Kick-off memo: walking trainer for rehabilitation clinics

Clinics and university robotics labs ask us for a worn, powered lower limb exoskeleton. It guides the legs of people relearning to walk on level floors, with a therapist beside them. It comes with a stand that holds it empty, for fitting and for display. We plan 50 a year.

**Wearers.** 1.60 to 1.85 m tall, up to 100 kg, hips up to 350 mm wide. A helper changes the leg length between wearers by hand, without tools.

**Movement.** Hip 95° of flexion and 15° of extension; knee 100° of flexion; ankle 10° up and 20° down. Each leg can be set 10° toe-in or toe-out and 3° sideways.

**Ratings.** Hip and knee each give 52 N m lasting and 120 N m at the peak, at up to 132°/s, with 6 kg of the wearer's leg on each foot in swing. The ankle bears 135 N m at its toes-up limit, and the toes must not drop in swing.

**Safety.** If power fails or someone presses stop, a wearer in mid-stride must not sink to the floor, and a helper must still be able to seat them. Gaps at the powered joints keep 25 mm for a finger (ISO 13854).

**Size and mass.** It passes an 850 mm doorway upright, at any setting. Robot and stand together stay under 50 kg. The stand covers at most 700 by 700 mm and stays up when pushed at the robot's top with a tenth of the total weight.

**Supply.** 36 V, cordless, one hour of walking per charge, from our existing 42 V, 3 A charger.

**Surroundings.** Indoors, dry, wiped with a damp cloth.

**Cost.** Parts, bought and made, below 12,000 euros for each robot with its stand.

We are a small robot builder with a general machine shop. Suppliers nearby cast, mould, weld, forge, print, cut, bend, extrude, sew, harden, coat and make circuit boards.

**Design reasoning**

**What the legs ask**

I start with lengths. A thigh is about 0.245 of a person's height and the knee stands at about 0.285. That gives 392 to 453 mm from hip to knee and 456 to 527 mm from knee to footbed. I take 370 to 490 and 420 to 590 mm, so that odd proportions fit too.

The hip's steady load is the swinging leg. With the leg at its longest, the foot is 1.08 m from the hip. The wearer's 6 kg and a 2 kg shoe at 25° ask 8 × 9.81 × 1.08 × sin 25° = 36 N m. I allow another 12 N m for the robot's own thigh and shank. That makes 48 of the 52, and the leg has to be weighed to confirm it.

At push-off, 1,000 N on the ball of the foot, 135 mm ahead of the ankle, makes the 135 N m at the toes-up limit. For a landing on one leg I take twice the wearer's weight, 2 kN, along the leg.

**A drive that fits the doorway**

The hips stand 460 mm apart, and each drive sits on the outside of its leg. Turning and leaning the legs costs about 50 mm a side. An in-line motor and planetary gearbox for 52 N m is about 180 mm long, so the robot would be some 930 mm wide. Driving the joints by cables from the back would be slim, but friction and stretch would blur the torque control. I choose a flat frameless motor, 70 by 10 mm, stacked on a cup-type strain wave set of size 25, ratio 100. The whole head is then about 110 mm thick, cover to lens.

The motor lasts at 0.75 N m: 0.75 × 100 × 0.7 = 52 N m. At 16.5 A instead of 7.2 A it gives 120 N m. The speed of 132°/s is 22 rpm, or 2,200 rpm at the rotor. The reducer is rated at 67 N m and 157 N m repeated peak. Eight M6 screws at 11 kN hold its cup by friction: 8 × 11,000 × 0.15 × 0.015 = 198 N m. One crossed roller bearing, 50 × 80 × 13, carries the leg's side loads.

All four joints use this drive. That serves the cost aim, because reducers, motors and bearings come in fours and most turned parts are common. Housing and motor case are turned from 6061 tube in two chuckings, with a position tolerance of 0.03 mm between their seats.

A driven ankle would add half as many drives again, and put them where they are hardest to swing. Instead a torsion spring of 4 mm wire lifts the toes with 2.2 N m at level, where I estimate that a limp foot and the shoe ask 1.7.

**When the power goes**

Shorting the windings damps a joint with about 4 N m for each degree a second. That is not enough at the knee. Wearer and robot put about 1,100 N on one leg; at 20° of flexion the knee sees 1,100 × 0.4 × sin 10° = 76 N m and sinks at 19°/s. A power-off friction brake on the rotor would thicken the head.

So a spring shoots a bolt into a four-spoke star, 2 mm thick, on the rotor. A solenoid holds the bolt back while power is on. Four spokes at 100 to 1 stop the knee within 0.9°. The star slips between bronze washers at 1.3 N m, or 130 N m at the knee, which spares the reducer. The hips only get the damping, so that a helper can fold the wearer onto a chair.

**From back to foot**

A C-shaped yoke in 7075 carries both hips. It is one piece, because the hips twist it against each other at every step. An 8 mm back plate takes both hips' peak together: 240,000 / (140 × 8² / 6) = 161 MPa at its full width. Across each row of four countersunk holes 86 mm are left and see 262 MPa, where 7075 yields at about 480; fatigue there has still to be worked out. Each leg hangs in a steel fork that turns for toe setting. The hanger's neck, 22 by 12 mm, stands 32 mm deep in it, and sees 120,000 / (12 × 22² / 6) = 124 MPa at the mouth. Two opposed M10 screws lock the sideways setting.

The thigh and shank bars slide in guides. A cam lever alone, clamping with about 4 kN, would hold 4 × 0.15 × 2 = 1.2 kN, short of the 2 kN. So two 3 mm pins also drop into rows of holes at 5 mm steps. The bars are laser blanks milled in 7075; forging dies would never pay at 50 a year.

At the ankle the outer side takes all the roll moment, which I put at 70 N m at worst. In a 44 by 5 mm leg that is 70,000 / (44 × 5² / 6) = 382 MPa before any hole, and I estimate about 860 at the holes. Mild steel and aluminium are out; the stirrup is 450 HB wear steel, which yields at about 1,200 MPa, laser-cut and bent. An ordinary step's 30 N m puts some 370 MPa on the holes, and how long their edges last is still to be calculated. Two 8 mm pins in arc slots end the travel. At 20 mm radius they take 135 / 0.04 = 3.4 kN each as a couple, and add nothing to the pivot's load. A 3 mm aluminium channel leads the forefoot's load back to the stirrup. Each cheek is 50 mm deep there: 1,000 × 113 / (3 × 50² / 6) = 90 MPa if one takes it all.

**Covers, cables, stand**

Fifteen white covers at perhaps 5,000 euros a mould would put 1,500 euros on each of the first year's robots. I have them printed in PA12 powder, which also allows blended shapes with bosses inside. Walls are 2.5 mm, with brass inserts for M3 screws.

A 36 V, 8 Ah pack sits behind the back plate. One 6 mm loom a side runs behind the hanger and makes a bight round the hip axis, which is its slack. A second lies in a groove of the thigh bar on its way to the knee. A fence on each inner cover keeps the loom off the encoder's read head.

The stand has an 8 mm steel base, 580 by 600 mm, with a bay cut from each side to save weight. A 60 mm profile post carries two printed saddles under the waist.

**Assembly and service**

Each drive builds up along its axis: output bearing, housing, reducer, rotor, motor case, end cap, sensor board. Then come the bar and the guides, and the foot with its shank bar, which the shank's lock then holds. The legs' looms are laid and their shells closed; then the legs are pinned into their forks, and the waist's boards, looms and covers follow. To reach a drive, one takes off the cuff, the inner cover and four more screws, and the shell lifts away.

**Check against the brief**

The model that follows still lacks the changes I ask for at the length lock, behind the knee and at the shoe's toe. All three hold up its release, since each can hurt a wearer or a helper.

- Wearers: shank length met, 420 to 590 mm. The thigh's 370 to 490 mm are enough as drawn; if the change behind the knee leaves only 460, the fit has to be tried on tall wearers with long thighs. Hips met: 392 mm clear between the belt's screws, and about 388 between the heads of the hip covers with both legs set 10° and 3° inward. At the full 15° and 4° it is about 374. The 100 kg are in the loads above, but the whole leg has yet to be proved under a landing's 2 kN.
- Length without tools: met, by lever. Shut between two steps, the pins only drop in after up to 5 mm of slip. Such a drop can make a wearer stumble, so the lever must be kept from shutting until both pins are in; how they block it has to be worked out.
- Movement: met. Hip 108° and 21°, knee 112°, ankle 15° up and 25° down, toe 15°, sideways 4°. On the stand, the post stops some inward settings early.
- Hip and knee ratings: not shown yet. The sums give 52 and 120 N m at 132°/s with 6 kg on the foot, but the drives fall short if the reducer's efficiency is below the 70% I assume, or the motor runs hot in its closed case. Both must be measured before release; a shortfall asks for a stronger motor. Rising from a chair with knees at 90° would ask 550 × 0.283 = 156 N m a knee, so the robot helps but does not lift alone.
- Ankle: 135 N m and toe lift to be tested. Two set screws can hold a stiff or heavy foot at level.
- Power loss: to be tested. By calculation one knee holds the wearer and the robot, about 1,100 N, to 34° with 400 mm links and to 27° at the longest setting, which is enough for the 20° or so of a loaded knee in walking, if the washers' friction is as assumed; beyond that it slips. The hips sink slowly, and the wearer is seated with the knees still locked.
- Finger gaps: met in the shells' slots, with 26 mm at the end of the folding travel. Missed behind the knee for the shortest wearers: with the knee fully bent, the thigh's clamp comes within 25 mm of the shank shell when the thigh is set below about 400 mm, and they nearly touch at 370. The clamp, the guide with its cuff and the lower ends of the thigh's carrier and shell must move 400 − 370 = 30 mm up the thigh, and the lower end of the bar's slot with them, or the thigh could be set to 340 and the gap would close again. That may cost the longest 30 mm of its range, and 460 mm is only 7 more than the 453 I need.
- Doorway: met, about 770 mm at the widest settings with the clamp levers standing out.
- Mass: met on paper, 42 kg budgeted with the stand; adding up the pieces gives nearer 44.5. To be weighed.
- Stand: footprint met. A tenth of the weight at 1.52 m shifts the load by 152 mm, and the feet stand at least 265 mm out. That holds while the centre of mass lies within 110 mm of the middle; to be tested.
- Supply: 36 V met by the pack, and the charger's 3 A by a 5 A socket. One hour to be tested; 288 Wh allows 288 W on average.
- Damp cloth: met on the covers by the paint, but the shells have open vents and slots, so no spraying. Cuffs, pads and straps can soak, and need coated cloth and closed-cell foam.
- Cost: not costed; every part has to be priced against the 12,000 euros before release. The common drive, the printed covers and the undriven ankle serve it.

One more weak spot: the shoe is 280 mm long outside, so a 280 mm foot stands about 9 mm over its low front rim. Tray and sole must grow forward by more than that, so that the shoe and not the toes meets a door frame first; whether the longer shoe still clears the floor in swing has to be tested.

design.py (build123d, millimetres) builds the pieces and their assembly, and ends with product, the parts list, where each made piece names the folder of its shop programs. Its other words: bodies: what moves as one, the first standing still; joins: how the copies of a body hold; joints: a tree, each at 0 in the pose drawn; stops: copies that meet at the end of a range; loops: pins that close a linkage; couples: gears, screws, belts and cables; springs: their two ends; cables: drawn only; order: each copy with the way it comes from, and how far; show: about six seconds of the product at work; bends: pressed aside as the other moves; yearly: how many are made in a year; spec: the ratings, loads, sizes and flows of such a product; drives: what moves each axis; tools: tool points with their payload; tolerances: datums, sizes and fits that matter, by piece. Part 1 of 5:

FILE: design.py
"""Lower limb rehabilitation exoskeleton, on its display stand."""

import functools
import math
from bisect import bisect
from itertools import accumulate

from build123d import *


# Leg pieces lie in a link's frame: origin on the joint's axis at the outer face of the bar, X down the leg, Z outward.
# Waist pieces lie in the waist's frame: origin between the hips, X to the wearer's left, Y to the rear, Z up the back.
LEFT, RIGHT = 1, -1
SIDES = {LEFT: "left", RIGHT: "right"}
UP, DOWN = (Align.CENTER, Align.CENTER, Align.MIN), (Align.CENTER, Align.CENTER, Align.MAX)
PITCH = {2: 0.4, 2.5: 0.45, 3: 0.5, 4: 0.7, 5: 0.8, 6: 1, 8: 1.25, 10: 1.5}
CLEAR = {2: 2.4, 2.5: 2.9, 3: 3.4, 4: 4.5, 5: 5.5, 6: 6.6, 8: 9}
SUNK = 2.24  # head of a countersunk screw over its thread, ISO 10642
FIT = 0.03  # taken off a spigot or pin that slips into its bore
TIGHT = 0.02  # undersize of the reamer for an m6 pin that is pressed in
WALL, BOSS = 2.5, 9  # printed covers
INSERT_L, INSERT_HOLE = 6, 7.5
DOWEL_D, DOWEL_L, DOWEL_SET, DOWEL_SLIP = 5, 10, 6.3, 5.05
WASHER = {4: (4.3, 9, 0.8), 5: (5.3, 10, 1), 6: (6.4, 18, 1.6)}

HIP_Z, TILT = 1100, 15  # hips above the floor; the waist tips forward in its saddles
HALF = 230  # middle of the waist to the middle of a hanger
THIGH, SHANK, FOOTBED = 400, 400, 85
THIGH_RANGE, SHANK_RANGE = (370, 490), (420, 590)  # hip to knee; knee to footbed
HIP_RANGE, KNEE_RANGE, ANKLE_RANGE = (-21, 108), (-2, 112), (-25, 15)
TOE_RANGE, LEAN_RANGE = 15, 4
TOE = {LEFT: 10, RIGHT: -3}
LEAN = {LEFT: -0.5, RIGHT: 2}
HIP = {LEFT: 22, RIGHT: 6}
KNEE = {LEFT: 19, RIGHT: 0}
ANKLE = 8

# Bars, carriers and slides
BAR_W, BAR_T, DISC_R = 44, 12, 54
STOP_R, STOP_D, STOP_L, STOP_AT, STOP_PLAY = 47, 8, 20, 45, 0.4  # hard stop in a closed slot
SIGHT_W, SIGHT_PAST = 5, 4  # rebate in the rim for the limit switch, too narrow for a finger; its width, and degrees past the travel
OUT_R, OUT_N, OUT_PILOT, HEAD_POCKET = 20, 8, 22, (54, 5.5)  # seven M5 and a dowel
RING_OD, RING_ID, RING_T = 78, 64, 2.5  # joint encoder ring
GROOVE_W, GROOVE_DEEP, GROOVE_Y = 7, 7, {"hanger": 27, "thigh": 15.5}  # the looms are bedded in these with silicone
NECK_W, NECK_FROM, NECK_TO, NECK_TOP, PIN_Z, HANGER_PIN_HOLE = 22, 88, 116, 152, 146, 6.05
THIGH_BAR_L, THIGH_CLAMP_X, THIGH_SLOT_W = 258, 299, 10
NUT_L, NUT_W, NUT_T, NUT_TONGUE, NUT_SEAT = 14, 22, 6, 16.5, 5
LOCK_PIN, LOCK_HOLE, LOCK_Y, LOCK_STEP = 3, 3.1, 8, 5  # each clamp's nut has two pins that stand in rows of holes in its bar: 150 MPa at 2 kN
LOCK_BITE, LOCK_LIFT, LOCK_HEAD = 2.5, 3, (5, 1.5)  # the pins stay in with the cam open; three turns back and a push on the lever lift them by their heads
LEAF_T, LEAF_FOOT, LEAF_NECK, LEAF_TIP, LEAF_R = 0.6, 10, 3, 8, 10  # the pins slide in the nut, and a leaf presses them home with 10 N
SHANK_BAR_W, SHANK_BAR_T, SHANK_BAR_L, SHANK_CLAMP_X = 32, 10, 278, 246
CARRIER_Z, CARRIER_T, CARRIER_R = 1, 8, 55
CARRIER_TOP = CARRIER_Z + CARRIER_T
CARRIER_EDGE = [(30, 40), (40, 49), (49, 45), (52, 41), (92, 41), (104, 30)]
CARRIER_TAIL = {"thigh": [(285, 30), (285, 22), (299, 22), (307.5, 3)], "shank": [(174, 30), (182, 24), (268, 24)]}
SPINE_X, SPINE_W, SPINE_H, SPINE_WINDOW = (56, 284), 32, 8, (178, 190, 14)  # stiffens the thigh sideways; middle, length and width of its window
GUIDE = {"thigh": (215, 285, 60, 15), "shank": (182, 268, 48, 13)}  # from, to, width, height
GUIDE_Y = {"thigh": 26, "shank": 20}
GUIDE_X = {"thigh": (222, 250, 278), "shank": (190, 225, 260)}
CUFF_X = {"thigh": (236, 264), "shank": (176, 204)}
SLIDE_PLAY = 0.1
SHELL_SCREWS = [(x, s * y) for x, y in ((88, 36), (169, 26)) for s in (1, -1)]
READER_SCREWS, READER_POST = [(62, 9), (62, -9)], 15
FENCE, FENCE_T, FENCE_TOP = [(23, 13), (41, 22.5), (68, 16.5)], 1.5, -13  # on the inner cover: it keeps the loom off the encoder's read head
LIMIT_R = 61
LEAD_HOLES, LEAD_BUSH = [(58.5, 25), (58.5, -25)], (9.6, 12, 14)  # wide enough for the leads' plugs
CLIP_X, CLIP_Y, CLIP_REACH, CLIP_END, CLIP_W, CLIP_T, CLIP_POST, LOOM_D = 77, 20, 11, 16, 10, 1.2, 10, 6
DRIVER_X, DRIVER_L, DRIVER_W, BOARD_POST, BOARD_T = 111, 90, 56, 10, 1.6
DRIVER_POST = 15  # the tails of the plugs stay 3 above the shank bar, which slides under the knee's driver
DRIVER_HOLES = [(x, y) for x in (-41, 41) for y in (-24, 24)]

# Drive: crossed roller bearing 50 x 80 x 13, strain wave set 25, frameless motor 70 x 10
ROLLER_D, ROLLER_OD, ROLLER_B, ROLLER_PITCH, ROLLER_Z = 50, 80, 13, 64.3, 4
ROLLER_TOP = ROLLER_Z + ROLLER_B
CLAMP_GAP = 0.02  # the screws close it and nip the bearing; clamp ring and housing are faced to the measured bearing
SEAL_D, SEAL_CORD, SEAL_GLAND, SEAL_GROOVE, SEAL_Z = 58, 1.5, 1.25, 2, 2.2
SPLINE_OD, SPLINE_W, SPLINE_R, SPLINE_N, TEETH_D = 85, 10, 37.5, 12, 63.5
CUP_L, CUP_WALL, CUP_BOSS, CUP_BOSS_T, CUP_BORE, CUP_R, CUP_N = 21.8, 0.76, 40, 5.3, 20, 15, 8
WAVE_HUB, WAVE_L, SHAFT_D, KEY_W, KEY_L, KEY_DEEP, KEY_Z = 25, 15.2, 11, 4, 16, 2.5, 54.5
RATIO, CUP_Z, CUP_RING_T = 100, 20, 3
CUP_SCREW = 6  # eight M6 of class 12.9 at 11 kN each hold 198 N m by friction
SPLINE_Z = CUP_Z + CUP_L
FLANGE_R, FLANGE_BOLT_R, HOUSING_N, CASE_N, BODY_R = 54, 49, 8, 4, 44.5
HOUSING_FOOT, HOUSING_NECK, HOUSING_TOP, CASE_FOOT = 14, 39, 46.8, 52.2
STATOR_OD, STATOR_ID, STACK, WINDING, AIR_GAP, ROTOR_BORE, STACK_Z = 70, 51, 10, 5, 0.6, 40, 60.3
ROTOR_Z, ROTOR_TOP = STACK_Z - 2, STACK_Z + STACK + 2
CAP_SEAT, CASE_TOP, CAP_BOLT_R, LEAD_NOTCH = 76.3, 79.3, 38, (10, 69)
GROMMET_X, GROMMET_T, GROMMET_SQUEEZE, GROMMET_HOLE = 36.5, 5, 1, 4
LOWER_BEARING, LOWER_Z = (8, 16, 5), 15  # 688
UPPER_BEARING, UPPER_Z, BOND = (12, 21, 5), 66, 0.02  # 6801, bonded in the end cap: it holds the wave generator both ways
WAVE_WASHER_H, COLLAR_Z, SHAFT_TOP, MAGNET = 0.9, 65, 74.3, (8, 3)  # the magnet sits in a non-magnetic shaft, 1 under the sensor on the board's underside
SENSOR_D, SENSOR_Z, SENSOR_BOLT_R = 44, 76.5, 18

# Holding brake of each knee: without power a spring shoots a bolt between the spokes of a star on the rotor
STAR_D, STAR_T, STAR_PLAY, SPOKE_N, SPOKE_W, SPOKE_R = 41, 2, 0.2, 4, 7, 32
SLIP_WASHER_T, DISC_SPRING, DISC_SPRING_N = 0.8, (25.5, 39.6, 0.5, 0.8), 3  # bore, outside, thickness and cone; under their 310 N the star slips at 1.3 N m, 130 at the knee, and spares the reducer
BOLT_AT, BOLT_W, BOLT_BITE, BOLT_PLAY = 15, 8, 3, 0.1  # it passes between two screws of the circular spline
BOLT_TAIL, BOLT_EYE = (54.5, 58.4, 12, 1), 56.8  # from, to, width and thickness; its shoulders end the stroke
BRIDGE, BRIDGE_T, BRIDGE_SCREW, SHELF_T = (45, 60, 28), 5, (48.5, 10), 3  # the bracket's part over the bolt: from, to and width
SOLENOID, SOLENOID_WALL, SOLENOID_AXIS, SOLENOID_HOLES, STROKE = (20, 12, 11), 1, 6.3, 10, 4
PLUNGER_D, PLUNGER_EYE, PLUNGER_END, EYE_D = 4, 15.6, 5, 1.5
RETURN_SPRING, RETURN_WIRE = 2.8, 0.3

# Leg shells
HEAD_R, HEAD_EDGE, BLEND = 60, 12, 16
COVER_Z, BASE_Z, CAP_Z = -24, -21.5, 83
FORM = {"thigh": (289, 38, 68, 32), "shank": (229, 35, 70, 40)}  # length, half width at the end, height at the head and at the end
SECTIONS = (0, 7, 14, 21, 28, 34, 40, 45, 49, 53, 56, 58.5, 61, 63.5, 66, 69, 73, 78, 85, 95, 110, 135, 170)
SLOT_ENDS = {"thigh": (130, 77), "shank": (100, 134)}  # degrees from the top, front and rear; the hip's runs further forward, for 108 degrees of flexion
SLOT_Z = (-13.5, 1.5)
SLOT_REACH = {"thigh": (69, -1), "shank": (73, 1)}  # on the side to which the joint folds the slot runs on to 26 from the bar, for a finger (ISO 13854)
MOUTH = {"thigh": (46, 10), "shank": (50, 23)}  # width and top of the notch in the lower end
COVER_X, COVER_INSET = {"thigh": (58, 110, 185), "shank": (58, 104, 205)}, 6.5
VENT_R, VENT_N, VENT_W, VENT_ARC = (38, 46), 8, 2.2, 34
LENS_D, LENS_SEAT, LENS_RIM, LENS_RISE = 44, 1.2, 1.6, 3.5
LOOP_ROD, LOOP_W, LOOP_X, LOOP_L, LOOP_Z = 6, 36, 219, 54, -14
LOOP_RIB = (36, 11, 11)  # length, place and height of the ribs behind its sockets

# Cuffs
CUFF_T, BRACKET_T, LINER_T, BRACKET_WING, CUFF_FLAP = 3, 4, 3, 55, 75  # the cloth goes round leg and bracket together, so no seam, glue or hole carries the drive's force
THIGH_TONGUE, THIGH_FLAP = 88, 26  # the thigh cuff laps further at both ends, and closes on a thigh of 600 round
CUFF = {"thigh": (76, 64, 47, 2, 54, 0.4), "shank": (54, 52, 40, 49, 50, 0.2)}  # height, outer flat, radius, flat, radius, droop
SPACER = {"thigh": 13, "shank": 28}
STAY_W, STAY_T, STAY_L, STAY_R = 30, 4, 260, 22  # 57 of it stay in the sleeve at the longest shank
SLEEVE_X, SLEEVE_WALL, SLEEVE_PAD_T = (128, 302), 2, 3
DIAL_R, DIAL_N, DIAL_HOLE, STAY_SCREWS = 16, 10, 4, [(-46, 0), (-62, 0)]

# Ankle and shoe; the shoe's frame has its origin on the ankle's axis, Y to the rear, Z up
STIRRUP_T, STIRRUP_IN, STIRRUP_W, STIRRUP_LOW, STIRRUP_R, ANKLE_R = 5, 135, 44, 101, 15, 28  # its outer leg and pivot take all of the roll moment: 30 N m in a step, 70 at most
STIRRUP_Z = CARRIER_TOP - 1  # its outer face on the outside of the leg
SHOE_Z = STIRRUP_Z - STIRRUP_T - STIRRUP_IN / 2
DISC_T, DISC_TAIL, CAP_TAIL = 22, (70, 20, 10), (62, 26, 5)  # tails: length, width and thickness
STAY_Z = 2 * SHOE_Z - CARRIER_TOP - DISC_T - STAY_T
BUSH = {"outer": (20, 23, 10, 30, 1.5), "inner": (12, 14, 6, 20, 1)}  # ISO 3547: bore, outside, length under the flange, flange and its thickness
SPIGOT, PIVOT_COLLAR, MANDREL_D, PIVOT_SOCKET = (12, 4.6), (28, 2.5), 19, (14, 11)  # of the outer pivot; the spigot stands in a reamed hole of the stirrup
PIVOT_TOP, PIVOT_HEAD, PIVOT_FLOAT, STAY_SCREW_HOLE = {"outer": 33, "inner": 30}, 17, 0.2, 5.2
NUT_PLATE_W, NUT_PLATE_T = (22, 12), 8  # inside the stirrup, for the screws of pivot and stud
STUD_D, STUD_L, STUD_R = 10, 22, 23  # on the stirrup, for the spring
ANKLE_PIN, ANKLE_PIN_R, SPRING_POST = (8, 16), 20, (6, 32)  # two stops and the spring's post, in the bar
DROP_STOP, DROP_STOP_TRAVEL = (6, 12), 4.5  # two set screws under the cap; run in, they stop a stiff or heavy foot at level
DISC_D, CAP_H, CAP_SCREW_R, CAP_SCREW_AT, PAD_T, BACKING_T = 62, 25, 22, 125, 5, 8
SPRING_WIRE, SPRING_R, SPRING_PITCH, SPRING_FREE = 4, 12.5, 4.2, 13  # lifts the toes with 2.2 N m at level, where a limp foot and the shoe ask 1.7, and 6.6 at the lower stop
SPRING_LEG = 22  # the legs run on 7 past the post and 10 past the stud
CHEEK_T, CHEEK_R, FOOT_STRAP_T = 3, 4, 3  # the foot plate's cheeks clamp the straps to the tray
CHEEK_TOP, CHEEK_KNEE = -31, (-64, -90)  # each cheek is 50 deep where it meets the stirrup, 90 MPa if one takes all of 135 N m; its lower edge rises gently to there
SHOE_W = STIRRUP_IN - 2 * (CHEEK_T + FOOT_STRAP_T)
SHOE_HEEL, SHOE_TOE, SHOE_WALL, TRAY_FLOOR, SOLE_T, BED_T = 62, -218, 3, 10, 8, 6
FLOOR_Z = TRAY_FLOOR - STIRRUP_LOW
TRAY_SIDE = [(-222, -85), (-165, -78), (-100, -66), (-28, -40), (26, -40), (44, -46), (80, -46)]
STIRRUP_SCREWS = [(y, z) for y in (-14, 14) for z in (-48, -73)]  # M6 with nuts, metal on metal: 1.8 kN each if one side takes all of 135 N m
STIRRUP_NUT = (10, 5.2)  # ISO 4032 M6
FOOT_STRAPS = {"Toe": (-145, -85, 40, -44, 30), "Instep": (-96, -76, 50, -32, 36), "Ankle": (-47, -74, 44, -18, 44)}  # place and height of the screw, width, top, radius
CHEEK_NOSE, TRAY_SCREW = (-180, -81), (-172, -87)  # ahead of the toe strap an M4 in each cheek holds the tray down as the shoe rolls over its toe
TRAY_RIM_TAPER = (-135, -70)  # ahead of this the tray's rim is as thick as its bosses, and carries the overhanging toe
FOOT_STRAP_HEM, FOOT_FLAP = 9, 60
SENSOR_Y, FILM_D, FILM_T = (28, -135), 25, 1  # sole sensors
TAIL_X, TAIL_W = (0, 20), 6  # where their tails leave the heel; the ways are no deeper than the seats, and the toe's passes beside the heel's
SOLE_BOARD, SOLE_BOARD_Z, SOLE_BOARD_HOLE = (44, 26), -72, 17.5

# Waist
ARM_Z, ARM_H, ARM_FRONT, ARM_BACK, ARM_BOSS = 158, 32, 92, 106, 17
ARM_BOLTS = [(x, z) for x in (24, 58) for z in (-8, 8)]
STEM_D, FORK_D, FORK_L, FORK_W, FORK_LOW, TOE_PIN_R = 22, 48, 46, 28, 120, 19
FORK_ROOF, LEAN_PIN = NECK_TOP + 1, (6, 45)
LEAN_SCREW, LEAN_SCREW_Z, LEAN_TURNS = (10, 10), 127, 1.5  # two opposed set screws lock the sideways setting: 120 N m puts 6.3 kN on one of them and on the pin
PLATE_T = 8
PLATE_EDGE = [(52, 110), (70, 152), (70, 390), (34, 390), (34, 378)]
PLATE_WINDOWS = [(0, 136, 60, 30), (-35, 330, 34, 52), (31, 330, 44, 52)]
BAND_IN, BAND_OUT, BAND_FRONT, BAND_BACK, BAND_NOSE = 206, 252, 88, 117, -44
BAND_R_IN, BAND_R_OUT, NOSE_R, BAND_EDGE, SEAM_X, SEAM_Y = 68, 111, 10, 6, 224, 94
BAND_SIDE = [(-50, 120), (120, 156), (120, 223), (-50, 195)]
BAND_SCREW_X, ARM_SCREW_Z = 108, 166
PACK_FRONT, LID_T, PACK_BACK, PACK_CORNER = 90, 3, 166, 14
LID_HOLE, LID_RIB, LID_RIB_X, LID_RIB_Z = 3.9, 6, (-66, -22, 22, 66), (236, 278, 320, 362)
PACK_EDGE = [(78, 103), (92, 225), (90, 394)]
PACK_ROWS = [(124, 0), (134, 0.5), (144, 2.5), (154, 8), (162, 16), (PACK_BACK, 24)]  # depth and inset of the back
LID_SCREWS = {"upper": [(85, 232), (84.5, 284), (84, 335), (83.5, 378), (27, 387.5)], "lower": [(75, 138), (58, 110)]}
CASE_SCREWS = [(s * x, z) for x, z in ((40, 381), (42, 118)) for s in (1, -1)]
BATTERY, BATTERY_Z, BATTERY_PAD, CRADLE_WALL = (108, 44, 146), 209, 2, 2
CRADLE_SCREWS = [(s * 63, z) for s in (1, -1) for z in (205, 270)]
POWER_BOARD, POWER_AT = (76, 80), (31, 331)
MAIN_BOARD, MAIN_AT = (60, 80), (-39, 331)
BOARD_EDGE = 4
STOP_AT_XZ, BUTTON_AT_XZ, SOCKET_AT_YZ = (-36, 346), (-36, 304), (106, 316)  # the two buttons are on the back
PANEL = 2  # the wall that the buttons' nuts are drawn for
STRAP_AT, LOWER_STRAP_AT, BELT_AT, ANCHOR_STEP = (58, 100), (146, 98), (14, 174), 8  # the belt's screws go into blind holes behind the fork's seat
ANCHOR_SLEEVE, SLEEVE_SHORT, SLEEVE_LONG, SLEEVE_HOLE = (5.3, 10), 4, 32, 10.8  # every strap is screwed to the frame, on sleeves that pass through the covers
STRAP_BLOCK, STRAP_BLOCK_Z, ANCHOR_TAP = (28, 12, 22), (373, 384), 12.5  # on the back plate, for a shoulder strap
WEB_T, SHOULDER_PAD_T, LAP = 1.5, 4, 30

# Stand
BASE, BASE_Y, BASE_T, FOOT, FOOT_INSET = (580, 600), 0, 8, (30, 5), 25
BASE_BAY = (140, 400)  # cut out of each side
POST, POST_Y, POST_TOP, POST_SLOT = 60, 105, 1215, 15
CROSS, CROSS_L, CROSS_Y, CROSS_Z, CROSS_END_T = 22, 542, 37, 1201, 3
BLOCK_H, BLOCK_BOLT_Z, BLOCK_SUNK, SADDLE_SUNK, SADDLE_SLEEVE = 52, 1174, 8, 8, (6.4, 12, 10)
SADDLE_X, SADDLE_Y, SADDLE_TOP, SADDLE_FOOT, SADDLE_LOW = (158, 262), (8, 58), 1290, (162, 202), 1172


def polar(r, angle):
    return r * math.cos(math.radians(angle)), r * math.sin(math.radians(angle))


def circle_of(r, count, start=0):
    return [polar(r, start + k * 360 / count) for k in range(count)]


def both_sides(half):
    """A symmetric outline from its half at positive second coordinate."""
    return [*half, *((a, -b) for a, b in reversed(half))]


def across(half):
    """A symmetric outline from its half at positive first coordinate."""
    return [*half, *((-a, b) for a, b in reversed(half))]


def corners(outline):
    """The points of a closed outline; a third number breaks that corner with a chamfer."""
    points = []
    for k, p in enumerate(outline):
        if len(p) == 2:
            points.append(p)
            continue
        for q in (outline[k - 1], outline[(k + 1) % len(outline)]):
            share = p[2] / math.dist(p[:2], q[:2])
            points.append((p[0] + (q[0] - p[0]) * share, p[1] + (q[1] - p[1]) * share))
    return points


def half_section(outline):
    with BuildSketch(Plane.XZ) as sketch:
        with BuildLine():
            Polyline(corners(outline), close=True)
        make_face()
    return sketch.sketch


def flat(points, plane=Plane.XY, radius=0):
    with BuildSketch(plane) as sketch:
        with BuildLine():
            Polyline(points, close=True)
        make_face()
        if radius:
            fillet(sketch.vertices(), radius)
    return sketch.sketch


def fan(start, end, reach=300):
    """A sector about the origin between two angles."""
    return [(0, 0), *(polar(reach, start + (end - start) * k / 6) for k in range(7))]


def at_level(points, z):
    return Locations(*[(x, y, z) for x, y in points])


def facing(point, way):
    """A place whose Z points along way."""
    return Plane(point, z_dir=way).location


def bore(d, depth):
    Cylinder(d / 2, depth, align=DOWN, mode=Mode.SUBTRACT)


def tapped(d, depth):
    """A blind thread and the drilled hole under it."""
    bore(d, depth)
    bore(d - PITCH[d], depth + 3 * PITCH[d])


def countersunk(d, depth):
    bore(CLEAR[d], depth)
    Cone(CLEAR[d] / 2, SUNK * d / 2, (SUNK * d - CLEAR[d]) / 2, align=DOWN, mode=Mode.SUBTRACT)


def block(x, y, z, mode=Mode.ADD):
    with Locations((sum(x) / 2, sum(y) / 2, sum(z) / 2)):
        Box(abs(x[1] - x[0]), abs(y[1] - y[0]), abs(z[1] - z[0]), mode=mode)


def mirrored(part, plane=Plane.XZ):
    with BuildPart() as other:
        add(part)
        mirror(about=plane, mode=Mode.REPLACE)
    return other.part


# ---- The drive of hip and knee

OUT_SCREWS = circle_of(OUT_R, OUT_N)[1:]
OUT_DOWEL = (OUT_R, 0)
CUP_SCREWS = circle_of(CUP_R, CUP_N, 180 / CUP_N)
SPLINE_SCREWS = circle_of(SPLINE_R, SPLINE_N)
HOUSING_SCREWS = circle_of(FLANGE_BOLT_R, HOUSING_N, 22.5)
CASE_BOLTS = circle_of(FLANGE_BOLT_R, CASE_N, 45)
CAP_SCREWS = circle_of(CAP_BOLT_R, CASE_N, 45)
SENSOR_SCREWS = circle_of(SENSOR_BOLT_R, 3, 60)
CUP_TAP, OUT_TAP, DOWEL_DEEP, SPLINE_TAP, CAP_TAP, ACCESS_D = 13.5, 11, 6.5, 12, 6.5, 7.6

HUB_OUTLINE = [(0, -3), ((OUT_PILOT - FIT) / 2, -3, 0.5), ((OUT_PILOT - FIT) / 2, CLAMP_GAP), (ROLLER_D / 2, CLAMP_GAP, 0.5), (ROLLER_D / 2, ROLLER_TOP), (30, ROLLER_TOP), (30, CUP_Z - 1, 0.3),
               (CUP_BOSS / 2, CUP_Z - 1), (CUP_BOSS / 2, CUP_Z), (CUP_BORE / 2, CUP_Z), (CUP_BORE / 2, CUP_Z + 3, 0.4), (LOWER_BEARING[1] / 2, CUP_Z + 3, 0.4),
               (LOWER_BEARING[1] / 2, LOWER_Z - WAVE_WASHER_H), (6, LOWER_Z - WAVE_WASHER_H), (6, 11), (0, 11)]


def make_output_hub():
    with BuildPart() as hub:
        revolve(half_section(HUB_OUTLINE), Axis.Z)
        with at_level(CUP_SCREWS, CUP_Z):
            tapped(CUP_SCREW, CUP_TAP)
        with Locations(*[facing((x, y, CLAMP_GAP), (0, 0, -1)) for x, y in OUT_SCREWS]):
            tapped(5, OUT_TAP)
        with Locations(facing((*OUT_DOWEL, CLAMP_GAP), (0, 0, -1))):
            bore(DOWEL_D, DOWEL_DEEP)
            bore(DOWEL_D - 0.2, DOWEL_DEEP + 1)
    return hub.part


BEARING_RING_OUTLINE = [((ROLLER_D + 0.05) / 2, 0, 0.3), (30, 0), (30, SEAL_Z - SEAL_GROOVE / 2), (SEAL_D / 2, SEAL_Z - SEAL_GROOVE / 2), (SEAL_D / 2, SEAL_Z + SEAL_GROOVE / 2),
                        (30, SEAL_Z + SEAL_GROOVE / 2), (30, ROLLER_Z), ((ROLLER_D + 0.05) / 2, ROLLER_Z, 0.3)]


def make_bearing_clamp_ring():
    with BuildPart() as ring:
        revolve(half_section(BEARING_RING_OUTLINE), Axis.Z)
    return ring.part


HOUSING_LOW = CARRIER_TOP + CLAMP_GAP
HOUSING_OUTLINE = [(ROLLER_OD / 2, HOUSING_LOW, 0.5), (FLANGE_R, HOUSING_LOW, 0.4), (FLANGE_R, HOUSING_FOOT), (BODY_R, HOUSING_FOOT), (BODY_R, HOUSING_NECK), (FLANGE_R, HOUSING_NECK), (FLANGE_R, HOUSING_TOP, 0.4),
                   (SPLINE_OD / 2 + SEAL_GLAND, HOUSING_TOP, 0.3), (SPLINE_OD / 2 + SEAL_GLAND, HOUSING_TOP - SEAL_GROOVE), (SPLINE_OD / 2, HOUSING_TOP - SEAL_GROOVE, 0.3), (SPLINE_OD / 2, SPLINE_Z),
                   (33.5, SPLINE_Z), (33.5, ROLLER_TOP), (ROLLER_OD / 2, ROLLER_TOP)]


def make_gear_housing():
    with BuildPart() as housing:
        revolve(half_section(HOUSING_OUTLINE), Axis.Z)
        with at_level(SPLINE_SCREWS, SPLINE_Z):
            tapped(4, SPLINE_TAP)
        with at_level(HOUSING_SCREWS, HOUSING_TOP):
            bore(ACCESS_D, HOUSING_TOP - HOUSING_NECK)  # lets screw and driver through to the foot
        with at_level(HOUSING_SCREWS, HOUSING_FOOT):
            bore(CLEAR[4], HOUSING_FOOT)
        with at_level(CASE_BOLTS, HOUSING_TOP):
            bore(4, HOUSING_TOP - HOUSING_NECK)
    return housing.part


CASE_OUTLINE = [(SPLINE_OD / 2, HOUSING_TOP, 0.3), (FLANGE_R, HOUSING_TOP, 0.4), (FLANGE_R, CASE_FOOT, 0.4), (BODY_R, CASE_FOOT), (BODY_R, CASE_TOP, 0.4), (SPLINE_OD / 2, CASE_TOP, 0.3), (SPLINE_OD / 2, CAP_SEAT),
                (STATOR_OD / 2 + 0.025, CAP_SEAT, 0.5), (STATOR_OD / 2 + 0.025, STACK_Z), (34, STACK_Z), (34, 56.5), (SPLINE_OD / 2, 56.5)]


def make_motor_case():
    with BuildPart() as case:
        revolve(half_section(CASE_OUTLINE), Axis.Z)
        with at_level(CASE_BOLTS, CASE_FOOT):
            bore(CLEAR[4], CASE_FOOT)
        with at_level(CAP_SCREWS, CAP_SEAT):
            tapped(3, CAP_TAP)
        block((30, 50), (-LEAD_NOTCH[0] / 2, LEAD_NOTCH[0] / 2), (LEAD_NOTCH[1], CASE_TOP), Mode.SUBTRACT)  # the phase leads leave here
    return case.part


PHASE_Z = (LEAD_NOTCH[1] + CAP_SEAT) / 2


def make_phase_grommet():
    """Closes the notch round the phase leads; the end cap squeezes it."""
    with BuildPart() as grommet:
        with BuildSketch():
            Rectangle(LEAD_NOTCH[0], CAP_SEAT - LEAD_NOTCH[1] + GROMMET_SQUEEZE, align=(Align.CENTER, Align.MIN))
            with Locations((0, PHASE_Z - LEAD_NOTCH[1])):
                Circle(GROMMET_HOLE / 2, mode=Mode.SUBTRACT)
        extrude(amount=GROMMET_T)
    return grommet.part


CAP_BORE = UPPER_BEARING[1] + BOND
END_CAP_OUTLINE = [(CAP_BORE / 2, UPPER_Z, 0.4), (14, UPPER_Z, 0.4), (14, ROTOR_TOP + 1), (25.5, ROTOR_TOP + 1, 0.4), (25.5, CAP_SEAT), ((SPLINE_OD - FIT) / 2, CAP_SEAT, 0.3), ((SPLINE_OD - FIT) / 2, CASE_TOP, 0.2),
                   (SENSOR_D / 2 + 0.5, CASE_TOP, 0.4), (SENSOR_D / 2 + 0.5, SENSOR_Z), (9, SENSOR_Z), (9, UPPER_Z + UPPER_BEARING[2]), (CAP_BORE / 2, UPPER_Z + UPPER_BEARING[2])]


def make_motor_end_cap():
    with BuildPart() as cap:
        revolve(half_section(END_CAP_OUTLINE), Axis.Z)
        with at_level(CAP_SCREWS, CASE_TOP):
            countersunk(3, 5)
        with at_level(SENSOR_SCREWS, SENSOR_Z):
            bore(2.5, 5)
    return cap.part


THREAD_Z, RELIEF_Z = (35.5, 40.8), 42.3
SHAFT_OUTLINE = [(0, LOWER_Z - 0.4), (LOWER_BEARING[0] / 2, LOWER_Z - 0.4, 0.4), (LOWER_BEARING[0] / 2, LOWER_Z + LOWER_BEARING[2]), (4.5, LOWER_Z + LOWER_BEARING[2]), (4.5, THREAD_Z[0] - 0.5), (5, THREAD_Z[0]),
                 (5, THREAD_Z[1]), (4.45, THREAD_Z[1]), (4.45, RELIEF_Z), ((SHAFT_D - 0.02) / 2, RELIEF_Z, 0.2), ((SHAFT_D - 0.02) / 2, COLLAR_Z), (7.25, COLLAR_Z), (7.25, UPPER_Z), (UPPER_BEARING[0] / 2, UPPER_Z),
                 (UPPER_BEARING[0] / 2, SHAFT_TOP, 0.5), (MAGNET[0] / 2 + 0.025, SHAFT_TOP), (MAGNET[0] / 2 + 0.025, SHAFT_TOP - MAGNET[1]), (0, SHAFT_TOP - MAGNET[1])]
KEY_FLOOR = SHAFT_D / 2 - KEY_DEEP
KEY_PLANE = Plane((0, KEY_FLOOR, KEY_Z), x_dir=(0, 0, 1), z_dir=(0, 1, 0))


def make_rotor_shaft():
    with BuildPart() as shaft:
        revolve(half_section(SHAFT_OUTLINE), Axis.Z)
        with BuildSketch(KEY_PLANE):
            SlotOverall(KEY_L, KEY_W)  # DIN 6885 A
        extrude(amount=KEY_W, mode=Mode.SUBTRACT)
    return shaft.part


WAVE_TOP, KEYWAY_TO = SPLINE_Z + WAVE_L, SHAFT_D / 2 + 1.8
ROTOR_HUB_OUTLINE = [(SHAFT_D / 2, WAVE_TOP, 0.3), (21.5, WAVE_TOP, 0.2), (21.5, ROTOR_Z), ((ROTOR_BORE - FIT) / 2, ROTOR_Z), ((ROTOR_BORE - FIT) / 2, ROTOR_TOP, 0.5),
                     (17, ROTOR_TOP, 0.3), (17, COLLAR_Z), (SHAFT_D / 2, COLLAR_Z, 0.5)]


def make_rotor_hub():
    with BuildPart() as hub:
        revolve(half_section(ROTOR_HUB_OUTLINE), Axis.Z)
        block((0, KEYWAY_TO), (-KEY_W / 2, KEY_W / 2), (WAVE_TOP, COLLAR_Z), Mode.SUBTRACT)
    return hub.part


CUP_RING_Z = CUP_Z + CUP_BOSS_T
CUP_RING_OUTLINE = [(CUP_BORE / 2, CUP_RING_Z, 0.3), (CUP_BOSS / 2, CUP_RING_Z, 0.5), (CUP_BOSS / 2, CUP_RING_Z + CUP_RING_T, 0.5), (CUP_BORE / 2, CUP_RING_Z + CUP_RING_T, 0.3)]


def make_flexspline_clamp_ring():
    with BuildPart() as ring:
        revolve(half_section(CUP_RING_OUTLINE), Axis.Z)
        with at_level(CUP_SCREWS, CUP_RING_Z + CUP_RING_T):
            bore(CLEAR[CUP_SCREW], CUP_RING_T)
    return ring.part


# The knee's holding brake. Bolt and bracket lie in a frame whose X points along the bolt, away from the axis.
WAVE_FACE = SPLINE_Z + SPLINE_W - 0.3
STAR_Z = WAVE_FACE + SLIP_WASHER_T
BRAKE = Rot(0, 0, BOLT_AT)
BRIDGE_SCREWS = both_sides([BRIDGE_SCREW])
BOLT_WAY = STAR_T + 2 * BOLT_PLAY
WINDOW_D, WINDOW_X = 16, 38  # a keyseat cutter opens the case's wall from inside
PLUNGER_Z = STAR_Z + BOLT_TAIL[3] / 2
SHELF_Z, SOLENOID_X = PLUNGER_Z - SOLENOID_AXIS, BOLT_EYE + STROKE + PLUNGER_EYE
SOLENOID_SCREWS = [(SOLENOID_X + s * SOLENOID_HOLES / 2, 0) for s in (1, -1)]
SHELF_BAY = BOLT_TAIL[2] + 6


def make_knee_motor_case():
    with BuildPart() as case:
        add(make_motor_case())
        with Locations(BRAKE * Pos(WINDOW_X, 0, CASE_FOOT + BOLT_WAY)):
            bore(WINDOW_D, BOLT_WAY)
        with Locations(*[BRAKE * Pos(x, y, CASE_FOOT) for x, y in BRIDGE_SCREWS]):
            bore(3, CASE_FOOT - HOUSING_TOP)
    return case.part


def make_brake_star():
    with BuildPart() as star:
        with BuildSketch() as plan:
            with PolarLocations(SPOKE_R / 2, SPOKE_N):
                RectangleRounded(SPOKE_R, SPOKE_W, 0.5)
            Circle(STAR_D / 2)
            fillet([v for v in plan.vertices() if abs(math.hypot(v.X, v.Y) - STAR_D / 2) < 1e-3], 3)
            Circle((WAVE_HUB + STAR_PLAY) / 2, mode=Mode.SUBTRACT)
        extrude(amount=STAR_T)
    return star.part


def make_brake_washer():
    return tube(WAVE_HUB + STAR_PLAY, STAR_D, SLIP_WASHER_T)


def make_brake_bolt():
    start, end, width, thick = BOLT_TAIL
    with BuildPart() as bolt:
        extrude(flat(both_sides([(SPOKE_R - BOLT_BITE, BOLT_W / 2), (start, BOLT_W / 2), (start, width / 2), (end, width / 2)]), Plane.XY.offset(STAR_Z)), amount=STAR_T, dir=(0, 0, 1))
        block((start - 1, end), (-width, width), (STAR_Z + thick, STAR_Z + STAR_T), Mode.SUBTRACT)  # the tail goes into the plunger's slot
        with at_level([(BOLT_EYE, 0)], STAR_Z + thick):
            bore(EYE_D + 0.2, thick)
    return bolt.part


def make_brake_bracket():
    """It stands on the motor case's flange, guides the bolt and carries the solenoid."""
    (start, end, width), top, last = BRIDGE, CASE_FOOT + BRIDGE_T, SOLENOID_X + SOLENOID[0] / 2
    with BuildPart() as bracket:
        extrude(flat(both_sides([(start, width / 2), (end + 1, width / 2), (last - SOLENOID[0] + 4, SOLENOID[1] / 2), (last, SOLENOID[1] / 2)]), Plane.XY.offset(SHELF_Z - SHELF_T), 3), amount=top - SHELF_Z + SHELF_T, dir=(0, 0, 1))
        block((start, BOLT_TAIL[0]), (-width, width), (0, CASE_FOOT), Mode.SUBTRACT)
        block((start, end), (-(BOLT_W / 2 + BOLT_PLAY), BOLT_W / 2 + BOLT_PLAY), (CASE_FOOT, CASE_FOOT + BOLT_WAY), Mode.SUBTRACT)
        block((end, last), (-width, width), (SHELF_Z, top), Mode.SUBTRACT)
        with BuildSketch(Plane((BOLT_TAIL[0], 0, SHELF_Z))):
            RectangleRounded(SOLENOID[0], SHELF_BAY, 2.5, align=(Align.MIN, Align.CENTER))
        extrude(amount=top - SHELF_Z, mode=Mode.SUBTRACT)
        with BuildSketch(Plane((BOLT_TAIL[0], 0, SHELF_Z))):  # the cutter of the bolt's way runs out here
            RectangleRounded(BOLT_W, BOLT_W + 2 * BOLT_PLAY, 2.5)
        extrude(amount=-SHELF_T, mode=Mode.SUBTRACT)
        for d, holes in ((3, BRIDGE_SCREWS), (2, SOLENOID_SCREWS)):
            with at_level(holes, top):
                bore(CLEAR[d], top)
    return bracket.part


def on_plunger(x):
    """A place on a solenoid's axis, which runs along X over its base."""
    return facing((x, 0, SOLENOID_AXIS), (1, 0, 0))


def make_solenoid_frame():
    long, wide, high = SOLENOID
    with BuildPart() as frame:
        Box(long, wide, high, align=UP)
        with Locations((0, 0, SOLENOID_WALL)):
            Box(long - 2 * SOLENOID_WALL, wide, high, align=UP, mode=Mode.SUBTRACT)
        with at_level([(s * SOLENOID_HOLES / 2, 0) for s in (1, -1)], SOLENOID_WALL):
            bore(2, SOLENOID_WALL)
        with Locations(on_plunger(-long / 2)):
            Cylinder(PLUNGER_D / 2, 0.3 * long, align=UP)  # fixed core, which the plunger meets
            Cylinder(EYE_D / 2 + 0.1, long, mode=Mode.SUBTRACT)
        with Locations(on_plunger(long / 2)):
            bore(PLUNGER_D + 0.2, SOLENOID_WALL)
    return frame.part


COIL_LEADS, COIL_LEAD_L = [(x, 0.3 * SOLENOID[1], SOLENOID[2] - 2) for x in (7.5, 5.5)], 22.4


def make_solenoid_coil():
    inside, across = SOLENOID[0] - 2 * SOLENOID_WALL, 2 * (SOLENOID[2] - SOLENOID_AXIS)
    with BuildPart() as coil:
        with Locations(on_plunger(0)):
            Cylinder(across / 2 - 0.4, inside)
            with Locations((0, 0, 0.5 - inside / 2), (0, 0, inside / 2 - 0.5)):
                Box(across, SOLENOID[1] - 0.5, 1)  # the bobbin's ends
            Cylinder(PLUNGER_D / 2 + 0.1, inside, mode=Mode.SUBTRACT)
        with Locations(*[facing(at, (0, 1, 0)) for at in COIL_LEADS]):
            Cylinder(0.6, COIL_LEAD_L, align=UP)
    return coil.part


def make_solenoid_plunger():
    long, clip = SOLENOID[0], SOLENOID[0] / 2 + RETURN_SPRING
    with BuildPart() as plunger:
        with Locations(on_plunger(-0.2 * long)):
            Cylinder(PLUNGER_D / 2, 0.2 * long + clip + PLUNGER_END, align=UP)
            Cylinder(EYE_D / 2, 0.3 * long + STROKE + 1, align=DOWN)  # push pin
        with Locations(on_plunger(clip)):
            Cylinder(PLUNGER_D / 2 + 1.6, 0.6, align=UP)  # clip that holds the spring
        block((clip + 1, clip + PLUNGER_END), (-0.6, 0.6), (0, SOLENOID[2]), Mode.SUBTRACT)
        with Locations(facing((PLUNGER_EYE, PLUNGER_D, SOLENOID_AXIS), (0, 1, 0))):
            bore(EYE_D, 2 * PLUNGER_D)
    return plunger.part


def make_solenoid_spring():
    rise = RETURN_SPRING - RETURN_WIRE - 0.1
    with BuildPart() as spring:
        with BuildLine():
            coil = Helix(rise / 5, rise, (PLUNGER_D + RETURN_WIRE) / 2 + 0.3, center=((SOLENOID[0] + RETURN_WIRE) / 2 + 0.05, 0, SOLENOID_AXIS), direction=(1, 0, 0))
        with BuildSketch(Plane(coil @ 0, z_dir=coil % 0)):
            Circle(RETURN_WIRE / 2)
        sweep(is_frenet=True)
    return spring.part


def make_disc_spring():
    inside, outside, thick, cone = DISC_SPRING
    with BuildPart() as spring:
        revolve(half_section([(inside / 2, cone), (outside / 2, 0), (outside / 2, thick), (inside / 2, cone + thick)]), Axis.Z)
    return spring.part


def make_circular_spline():
    inside = TEETH_D / 2 + 0.06
    with BuildPart() as ring:
        revolve(half_section([(inside, 0), (SPLINE_OD / 2, 0, 0.85), (SPLINE_OD / 2, SPLINE_W, 0.85), (inside, SPLINE_W)]), Axis.Z)
        with at_level(SPLINE_SCREWS, SPLINE_W):
            bore(CLEAR[4], SPLINE_W)
    return ring.part


def make_flexspline():
    r, t, boss = TEETH_D / 2 - 0.2, CUP_WALL, CUP_BOSS / 2
    with BuildPart() as cup:
        revolve(half_section([(CUP_BORE / 2, -CUP_L), (boss, -CUP_L), (boss, t / 2 - CUP_L), (r - t / 2, t / 2 - CUP_L, 3.5 * t), (r - t / 2, -t), (r, 0), (r, SPLINE_W), (r - 1.5 * t, SPLINE_W),
                              (r - 1.5 * t, 1.5 * t - CUP_L, 3 * t), (boss, 1.5 * t - CUP_L), (boss, CUP_BOSS_T - CUP_L), (CUP_BORE / 2, CUP_BOSS_T - CUP_L)]), Axis.Z)
        with at_level(circle_of(CUP_R, CUP_N), CUP_BOSS_T - CUP_L):
            bore(CLEAR[CUP_SCREW], CUP_BOSS_T)
    return cup.part


def make_wave_generator():
    rim, race, ball, top, floor = 30.2, 26, 4.4, WAVE_FACE - SPLINE_Z, SPLINE_W / 2
    with BuildPart() as plug:
        revolve(half_section([(SHAFT_D / 2, 0), (rim, 0), (rim, top), (race + 1.8, top), (race + 1.8, floor), (race - 1.8, floor), (race - 1.8, top), (WAVE_HUB / 2, top), (WAVE_HUB / 2, WAVE_L), (SHAFT_D / 2, WAVE_L)]), Axis.Z)
        with at_level(circle_of(race, 23), floor):
            Sphere(ball / 2)
        block((-KEY_W / 2, KEY_W / 2), (0, KEYWAY_TO), (0, WAVE_L), Mode.SUBTRACT)
        with Locations(*[facing((*spot, (SPLINE_W + WAVE_L) / 2), (*spot, 0)) for spot in ((WAVE_HUB / 2, 0), (0, -WAVE_HUB / 2))]):
            bore(4, WAVE_HUB / 2)
    return plug.part


def make_motor_stator():
    with BuildPart() as stack:
        add(tube(STATOR_ID, STATOR_OD, STACK))
        with PolarLocations(STATOR_ID / 2, 18):
            Box(2.4, 1.2, STACK, align=UP, mode=Mode.SUBTRACT)
    return stack.part


def make_motor_windings():
    inner, outer = STATOR_ID / 2 + 1.3, STATOR_OD / 2 - 2
    with BuildPart() as windings:
        for root, tip in ((0, -WINDING), (STACK, STACK + WINDING)):
            revolve(half_section([(inner, root), (outer, root), (outer, tip, 1.5), (inner, tip, 1.5)]), Axis.Z)
            with Locations((0, 0, tip)):
                with PolarLocations((inner + outer) / 2, 18):
                    Box(outer - inner + 2, 1, 1.5 * WINDING, mode=Mode.SUBTRACT)
    return windings.part


def make_motor_rotor():
    with BuildPart() as rotor:
        with Locations((0, 0, STACK / 2)):
            Cylinder(STATOR_ID / 2 - AIR_GAP, ROTOR_TOP - ROTOR_Z)
            Hole(ROTOR_BORE / 2)
            with PolarLocations(STATOR_ID / 2 - AIR_GAP, 20):
                Box(5.4, 0.5, ROTOR_TOP - ROTOR_Z, mode=Mode.SUBTRACT)
    return rotor.part


def make_roller_outer_ring():
    p, h, c = ROLLER_PITCH / 2 + 0.25, 3.5, ROLLER_B / 2
    with BuildPart() as ring:
        revolve(half_section([(p, 0), (ROLLER_OD / 2, 0, 0.65), (ROLLER_OD / 2, ROLLER_B, 0.65), (p, ROLLER_B), (p, c + h), (p + h, c), (p, c - h)]), Axis.Z)
    return ring.part


def make_roller_inner_ring():
    p, h, c = ROLLER_PITCH / 2, 3.5, ROLLER_B / 2
    with BuildPart() as ring:  # the row of crossed rollers is one ridge on this ring
        revolve(half_section([(ROLLER_D / 2, 0, 0.65), (p - 0.25, 0), (p - 0.25, c - h), (p, c - h), (p + h, c), (p, c + h), (p - 0.25, c + h), (p - 0.25, ROLLER_B), (ROLLER_D / 2, ROLLER_B, 0.65)]), Axis.Z)
    return ring.part


def make_key():
    with BuildPart() as key:
        with BuildSketch():
            SlotOverall(KEY_L, KEY_W)
        extrude(amount=KEY_W)
        chamfer(key.edges().filter_by(Axis.Z, reverse=True), 0.2)
    return key.part


READER_Z = CARRIER_Z - READER_POST


def make_encoder_reader():
    with BuildPart() as reader:
        with BuildSketch(Plane.XY.offset(READER_Z)):
            Circle(RING_OD / 2 + 6)
            Circle(RING_ID / 2 - 4, mode=Mode.SUBTRACT)
            Polygon(*fan(-25, 25), align=None, mode=Mode.INTERSECT)
            with Locations((54, 0)):
                RectangleRounded(26, 26, 3)
            with Locations(*READER_SCREWS):
                Circle(1.6, mode=Mode.SUBTRACT)
        extrude(amount=-BOARD_T)
        with Locations(((RING_OD + RING_ID) / 4, 0, READER_Z)):
            Box(6, 8, 1.2, align=UP)  # sensor chip
        with Locations((62, 0, READER_Z)):
            Box(5, 9, 4, align=UP)  # socket
    return reader.part


LIMIT_H = 11


def make_limit_switch():
    """Two reflective heads look into the rebate of the bar; each sees the rim at one end of the travel."""
    with BuildPart() as switch:
        block((-5, 4.5), (-8, 8), (0, -LIMIT_H))
        with Locations((-5, 6, 1.5 - LIMIT_H), (-5, -6, 1.5 - LIMIT_H)):
            Box(2, 3, 2)
        bore(CLEAR[3], LIMIT_H)
    return switch.part


def make_motor_encoder_board():
    with BuildPart() as board:
        with BuildSketch():
            Circle(SENSOR_D / 2)
            with Locations(*SENSOR_SCREWS):
                Circle(1.35, mode=Mode.SUBTRACT)
        extrude(amount=BOARD_T)
    return board.part


def bare_board(size, holes):
    with BuildPart() as board:
        with BuildSketch():
            RectangleRounded(*size, 2)
            with Locations(*holes):
                Circle(1.6, mode=Mode.SUBTRACT)
        extrude(amount=BOARD_T)
    return board.part


def make_driver_board():
    return bare_board((DRIVER_L, DRIVER_W), DRIVER_HOLES)


# ---- Bars, carriers and slides

PIN_AT = {"thigh": STOP_AT, "shank": -STOP_AT}  # of a left leg, from straight down toward the rear
SWING = {"thigh": (-HIP_RANGE[1], -HIP_RANGE[0]), "shank": KNEE_RANGE}


def arc_slot(r, start, end, pin, play):
    """A slot in which a pin travels between two angles."""
    short = math.degrees(play / r)
    with BuildSketch() as slot:
        SlotArc(Edge.make_circle(r, start_angle=start + short, end_angle=end - short), pin + 2 * play)
    return slot.sketch


def stop_slot(link):
    """In a bar's disc, for the stop pin of the link below."""
    return arc_slot(STOP_R, *(PIN_AT[link] + end for end in SWING[link]), STOP_D, STOP_PLAY)


def sight_rebate(link):
    with BuildSketch() as rebate:
        Polygon(*fan(PIN_AT[link] + SWING[link][0] - SIGHT_PAST, PIN_AT[link] + SWING[link][1] + SIGHT_PAST, DISC_R + 6), align=None)
        Circle(STOP_R, mode=Mode.SUBTRACT)
    return rebate.sketch


def groove(link):
    """From, to and across: the loom's way in the bar that drives a link."""
    start, y = (-DISC_R, GROOVE_Y["hanger"]) if link == "thigh" else (-THIGH_BAR_L, GROOVE_Y["thigh"])
    return start, 3 - math.sqrt((RING_OD / 2 + GROOVE_W / 2) ** 2 - y**2), y

def joint_bar(link, neck):
    """A left bar with the disc that bolts to a drive's output."""
    start, end, y = groove(link)
    with BuildPart() as bar:
        with BuildSketch() as plan:
            Circle(DISC_R)
            add(flat(both_sides([(0, BAR_W / 2), *neck])))
            fillet([v for v in plan.vertices() if abs(math.hypot(v.X, v.Y) - DISC_R) < 1e-3 and v.X < -1 and abs(v.Y) > 1], 5)
            add(stop_slot(link), mode=Mode.SUBTRACT)
        extrude(amount=-BAR_T)
        extrude(Plane.XY.offset(-BAR_T) * sight_rebate(link), amount=SIGHT_W, dir=(0, 0, 1), mode=Mode.SUBTRACT)
        with Locations(facing((0, 0, -BAR_T), (0, 0, -1))):
            bore(RING_OD + 0.1, RING_T)
            bore(*HEAD_POCKET)
        bore(OUT_PILOT, BAR_T)
        Cone(OUT_PILOT / 2, OUT_PILOT / 2 + 0.4, 0.4, align=DOWN, mode=Mode.SUBTRACT)
        with at_level(OUT_SCREWS, 0):
            bore(CLEAR[5], BAR_T)
        with at_level([OUT_DOWEL], 0):
            bore(DOWEL_SLIP, BAR_T)
        with BuildSketch(Plane.XY.offset(-BAR_T)):
            SlotArc(Edge.make_line((start, y), (end, y)), GROOVE_W)
        extrude(amount=GROOVE_DEEP, mode=Mode.SUBTRACT)
    return bar.part


def make_left_hanger():
    with BuildPart() as hanger:
        add(joint_bar("thigh", [(-NECK_FROM, BAR_W / 2), (-NECK_TO, NECK_W / 2), (1 - NECK_TOP, NECK_W / 2), (-NECK_TOP, NECK_W / 2 - 1)]))
        with Locations(facing((-PIN_Z, NECK_W / 2, -BAR_T / 2), (0, 1, 0))):
            bore(HANGER_PIN_HOLE, NECK_W)
    return hanger.part


def make_right_hanger():
    return mirrored(make_left_hanger())


THIGH_SLOT = (THIGH_CLAMP_X - THIGH_RANGE[1] - NUT_L / 2, THIGH_CLAMP_X - THIGH_RANGE[0] + NUT_L / 2)


def lock_holes(link):
    """In a bar's inner face, a pair for each length."""
    (least, most), clamp = (THIGH_RANGE, THIGH_CLAMP_X) if link == "thigh" else (SHANK_RANGE, SHANK_CLAMP_X + FOOTBED)
    return pairs([clamp - length for length in range(least, most + 1, LOCK_STEP)], LOCK_Y)


def make_left_thigh_bar():
    with BuildPart() as bar:
        add(joint_bar("shank", [(2 - THIGH_BAR_L, BAR_W / 2), (-THIGH_BAR_L, BAR_W / 2 - 2)]))
        with BuildSketch():
            with Locations((sum(THIGH_SLOT) / 2, 0)):
                SlotOverall(THIGH_SLOT[1] - THIGH_SLOT[0], THIGH_SLOT_W)
        extrude(amount=-BAR_T, mode=Mode.SUBTRACT)
        with Locations(*[facing((x, y, -BAR_T), (0, 0, -1)) for x, y in lock_holes("thigh")]):
            bore(LOCK_HOLE, LOCK_LIFT)
    return bar.part


def make_right_thigh_bar():
    return mirrored(make_left_thigh_bar())


def clamp_nut(tongue):
    with BuildPart() as nut:
        with BuildSketch():
            RectangleRounded(NUT_L, NUT_W, 5)
            with Locations(*pairs([0], LOCK_Y)):
                Circle(LOCK_HOLE / 2, mode=Mode.SUBTRACT)
        extrude(amount=-NUT_T)
        if tongue:
            with BuildSketch():
                SlotOverall(NUT_L, THIGH_SLOT_W - 0.2)
            extrude(amount=tongue)
        Hole(3)
    return nut.part


def make_clamp_nut():
    """Its tongue passes through the thigh bar and stands in the carrier."""
    return clamp_nut(NUT_TONGUE)


def make_shank_clamp_nut():
    """It lies under the carrier, through which its pins reach the shank bar."""
    return clamp_nut(0)


NUT_Z = {"thigh": CARRIER_Z - BAR_T, "shank": CARRIER_Z}
CLAMP_X = {"thigh": THIGH_CLAMP_X, "shank": SHANK_CLAMP_X}
LOCK_PIN_L = {"thigh": NUT_T + LOCK_BITE, "shank": NUT_T + CARRIER_T + LOCK_BITE}
LEAF_SEAT = {"thigh": (GUIDE_X["thigh"][1], CARRIER_Z - GUIDE["thigh"][3]), "shank": (GUIDE_X["shank"][0], CARRIER_Z)}


def lock_pin_outline(link):
    """A pin that misses its hole only slides back, takes none of the cam's force, and snaps in within one step."""
    (head, high), length = LOCK_HEAD, LOCK_PIN_L[link]
    return [(0, -high), (head / 2, -high), (head / 2, 0), (LOCK_PIN / 2, 0), (LOCK_PIN / 2, length, 0.3), (0, length)]


def lock_pin(link):
    with BuildPart() as pin:
        revolve(half_section(lock_pin_outline(link)), Axis.Z)
    return pin.part


def make_thigh_lock_pin():
    return lock_pin("thigh")


def make_shank_lock_pin():
    return lock_pin("shank")


def leaf_strap(link):
    (x, seat), width, across = LEAF_SEAT[link], GUIDE[link][2], 2 * LEAF_R + LEAF_T
    rise, run = seat - NUT_Z[link] + NUT_T + LOCK_HEAD[1], CLAMP_X[link] - x - (LEAF_FOOT + LEAF_TIP) / 2 - LEAF_NECK
    ramp = math.sqrt(run**2 + rise**2 - 2 * across * rise)
    slant = math.degrees(math.atan2(rise - across, run) + math.atan2(across, ramp))
    rows = [(LEAF_FOOT, width, 0, 0), (LEAF_NECK, NUT_W, slant, LEAF_R), (ramp, NUT_W, -slant, LEAF_R), (LEAF_TIP, NUT_W, 0, 0)]
    return width, LEAF_T, rows, [(0, LEAF_FOOT / 2, s * GUIDE_Y[link], CLEAR[4]) for s in (1, -1)]


def make_thigh_lock_spring():
    return strap(*leaf_strap("thigh"))


def make_shank_lock_spring():
    return strap(*leaf_strap("shank"))


def pairs(xs, y):
    return [(x, s * y) for x in xs for s in (1, -1)]


STOP_HOLES = [polar(STOP_R, s * STOP_AT) for s in (1, -1)]
CARRIER_M3 = [*(polar(LIMIT_R, s * STOP_AT) for s in (1, -1)), *((DRIVER_X + x, y) for x, y in DRIVER_HOLES)]
LIP_D, LIP_RELIEF = SEAL_D + 2 * SEAL_GLAND, (67, 0.4)


def carrier(link):
    """One plate serves left and right: it has the stop's holes on both sides."""
    with BuildPart() as plate:
        with BuildSketch(Plane.XY.offset(CARRIER_Z)) as plan:
            Circle(CARRIER_R)
            add(flat(both_sides(CARRIER_EDGE + CARRIER_TAIL[link])))
            fillet([v for v in plan.vertices() if v.X > 0 and abs(v.Y) > 1], 3.5)
        extrude(amount=CARRIER_T)
        if link == "thigh":
            with BuildSketch(Plane((sum(SPINE_X) / 2, 0, CARRIER_TOP))):
                RectangleRounded(SPINE_X[1] - SPINE_X[0], SPINE_W, 4)
            extrude(amount=SPINE_H)
            with BuildSketch(Plane((SPINE_WINDOW[0], 0, CARRIER_Z))):
                SlotOverall(*SPINE_WINDOW[1:])
            extrude(amount=CARRIER_T + SPINE_H, mode=Mode.SUBTRACT)
        with Locations(*[facing((x, y, CARRIER_Z), (0, 0, -1)) for x, y in READER_SCREWS]):
            tapped(3, CARRIER_T)
        with Locations((0, 0, CARRIER_TOP)):
            bore(ROLLER_OD, CARRIER_TOP - ROLLER_Z)
            Cone(ROLLER_OD / 2, ROLLER_OD / 2 + 0.4, 0.4, align=DOWN, mode=Mode.SUBTRACT)
            bore(LIP_RELIEF[0], CARRIER_TOP - ROLLER_Z + LIP_RELIEF[1])
            bore(LIP_D, CARRIER_T)
        with at_level([(0, 0)], CARRIER_Z):
            Cone(LIP_D / 2 + 0.3, LIP_D / 2, 0.3, align=UP, mode=Mode.SUBTRACT)
        if link == "thigh":
            with BuildSketch(Plane((THIGH_CLAMP_X, 0, CARRIER_Z))):
                SlotOverall(NUT_L + 0.2, THIGH_SLOT_W)  # takes the tongue of the clamp nut
            extrude(amount=NUT_SEAT, mode=Mode.SUBTRACT)
        for d, spots in carrier_holes(link):
            with at_level(spots, CARRIER_TOP):
                bore(d, CARRIER_T)
    return plate.part


def carrier_holes(link):
    thigh = link == "thigh"
    return [(4, HOUSING_SCREWS + pairs([CLIP_X], CLIP_Y) + ([] if thigh else pairs(CUFF_X[link], GUIDE_Y[link]))), (3, CARRIER_M3), (STOP_D - TIGHT, STOP_HOLES), (CLEAR[3], SHELL_SCREWS), (LEAD_BUSH[1], LEAD_HOLES),
            (CLEAR[4], pairs(GUIDE_X[link], GUIDE_Y[link])), (CLEAR[6], [(THIGH_CLAMP_X if thigh else SHANK_CLAMP_X, 0)]), *([] if thigh else [(LOCK_HOLE, pairs([SHANK_CLAMP_X], LOCK_Y))])]


def make_thigh_carrier():
    return carrier("thigh")


def make_shank_carrier():
    return carrier("shank")


def make_lead_bush():
    inside, outside, flange = (d / 2 for d in LEAD_BUSH)
    barb, tip = -CARRIER_T - 0.1, -CARRIER_T - 2
    with BuildPart() as bush:
        revolve(half_section([(inside, tip), (outside - 0.3, tip), (outside + 0.4, barb), (outside - 0.05, barb), (outside - 0.05, 0), (flange, 0), (flange, 1), (inside, 1, 0.5)]), Axis.Z)
        with Locations((0, 0, -2)):
            with PolarLocations(0, 2, angular_range=180):
                Box(2 * flange, 1.5, CARRIER_T, align=DOWN, mode=Mode.SUBTRACT)
    return bush.part


CLIP_LEGS = 2 * CLIP_T + 0.2
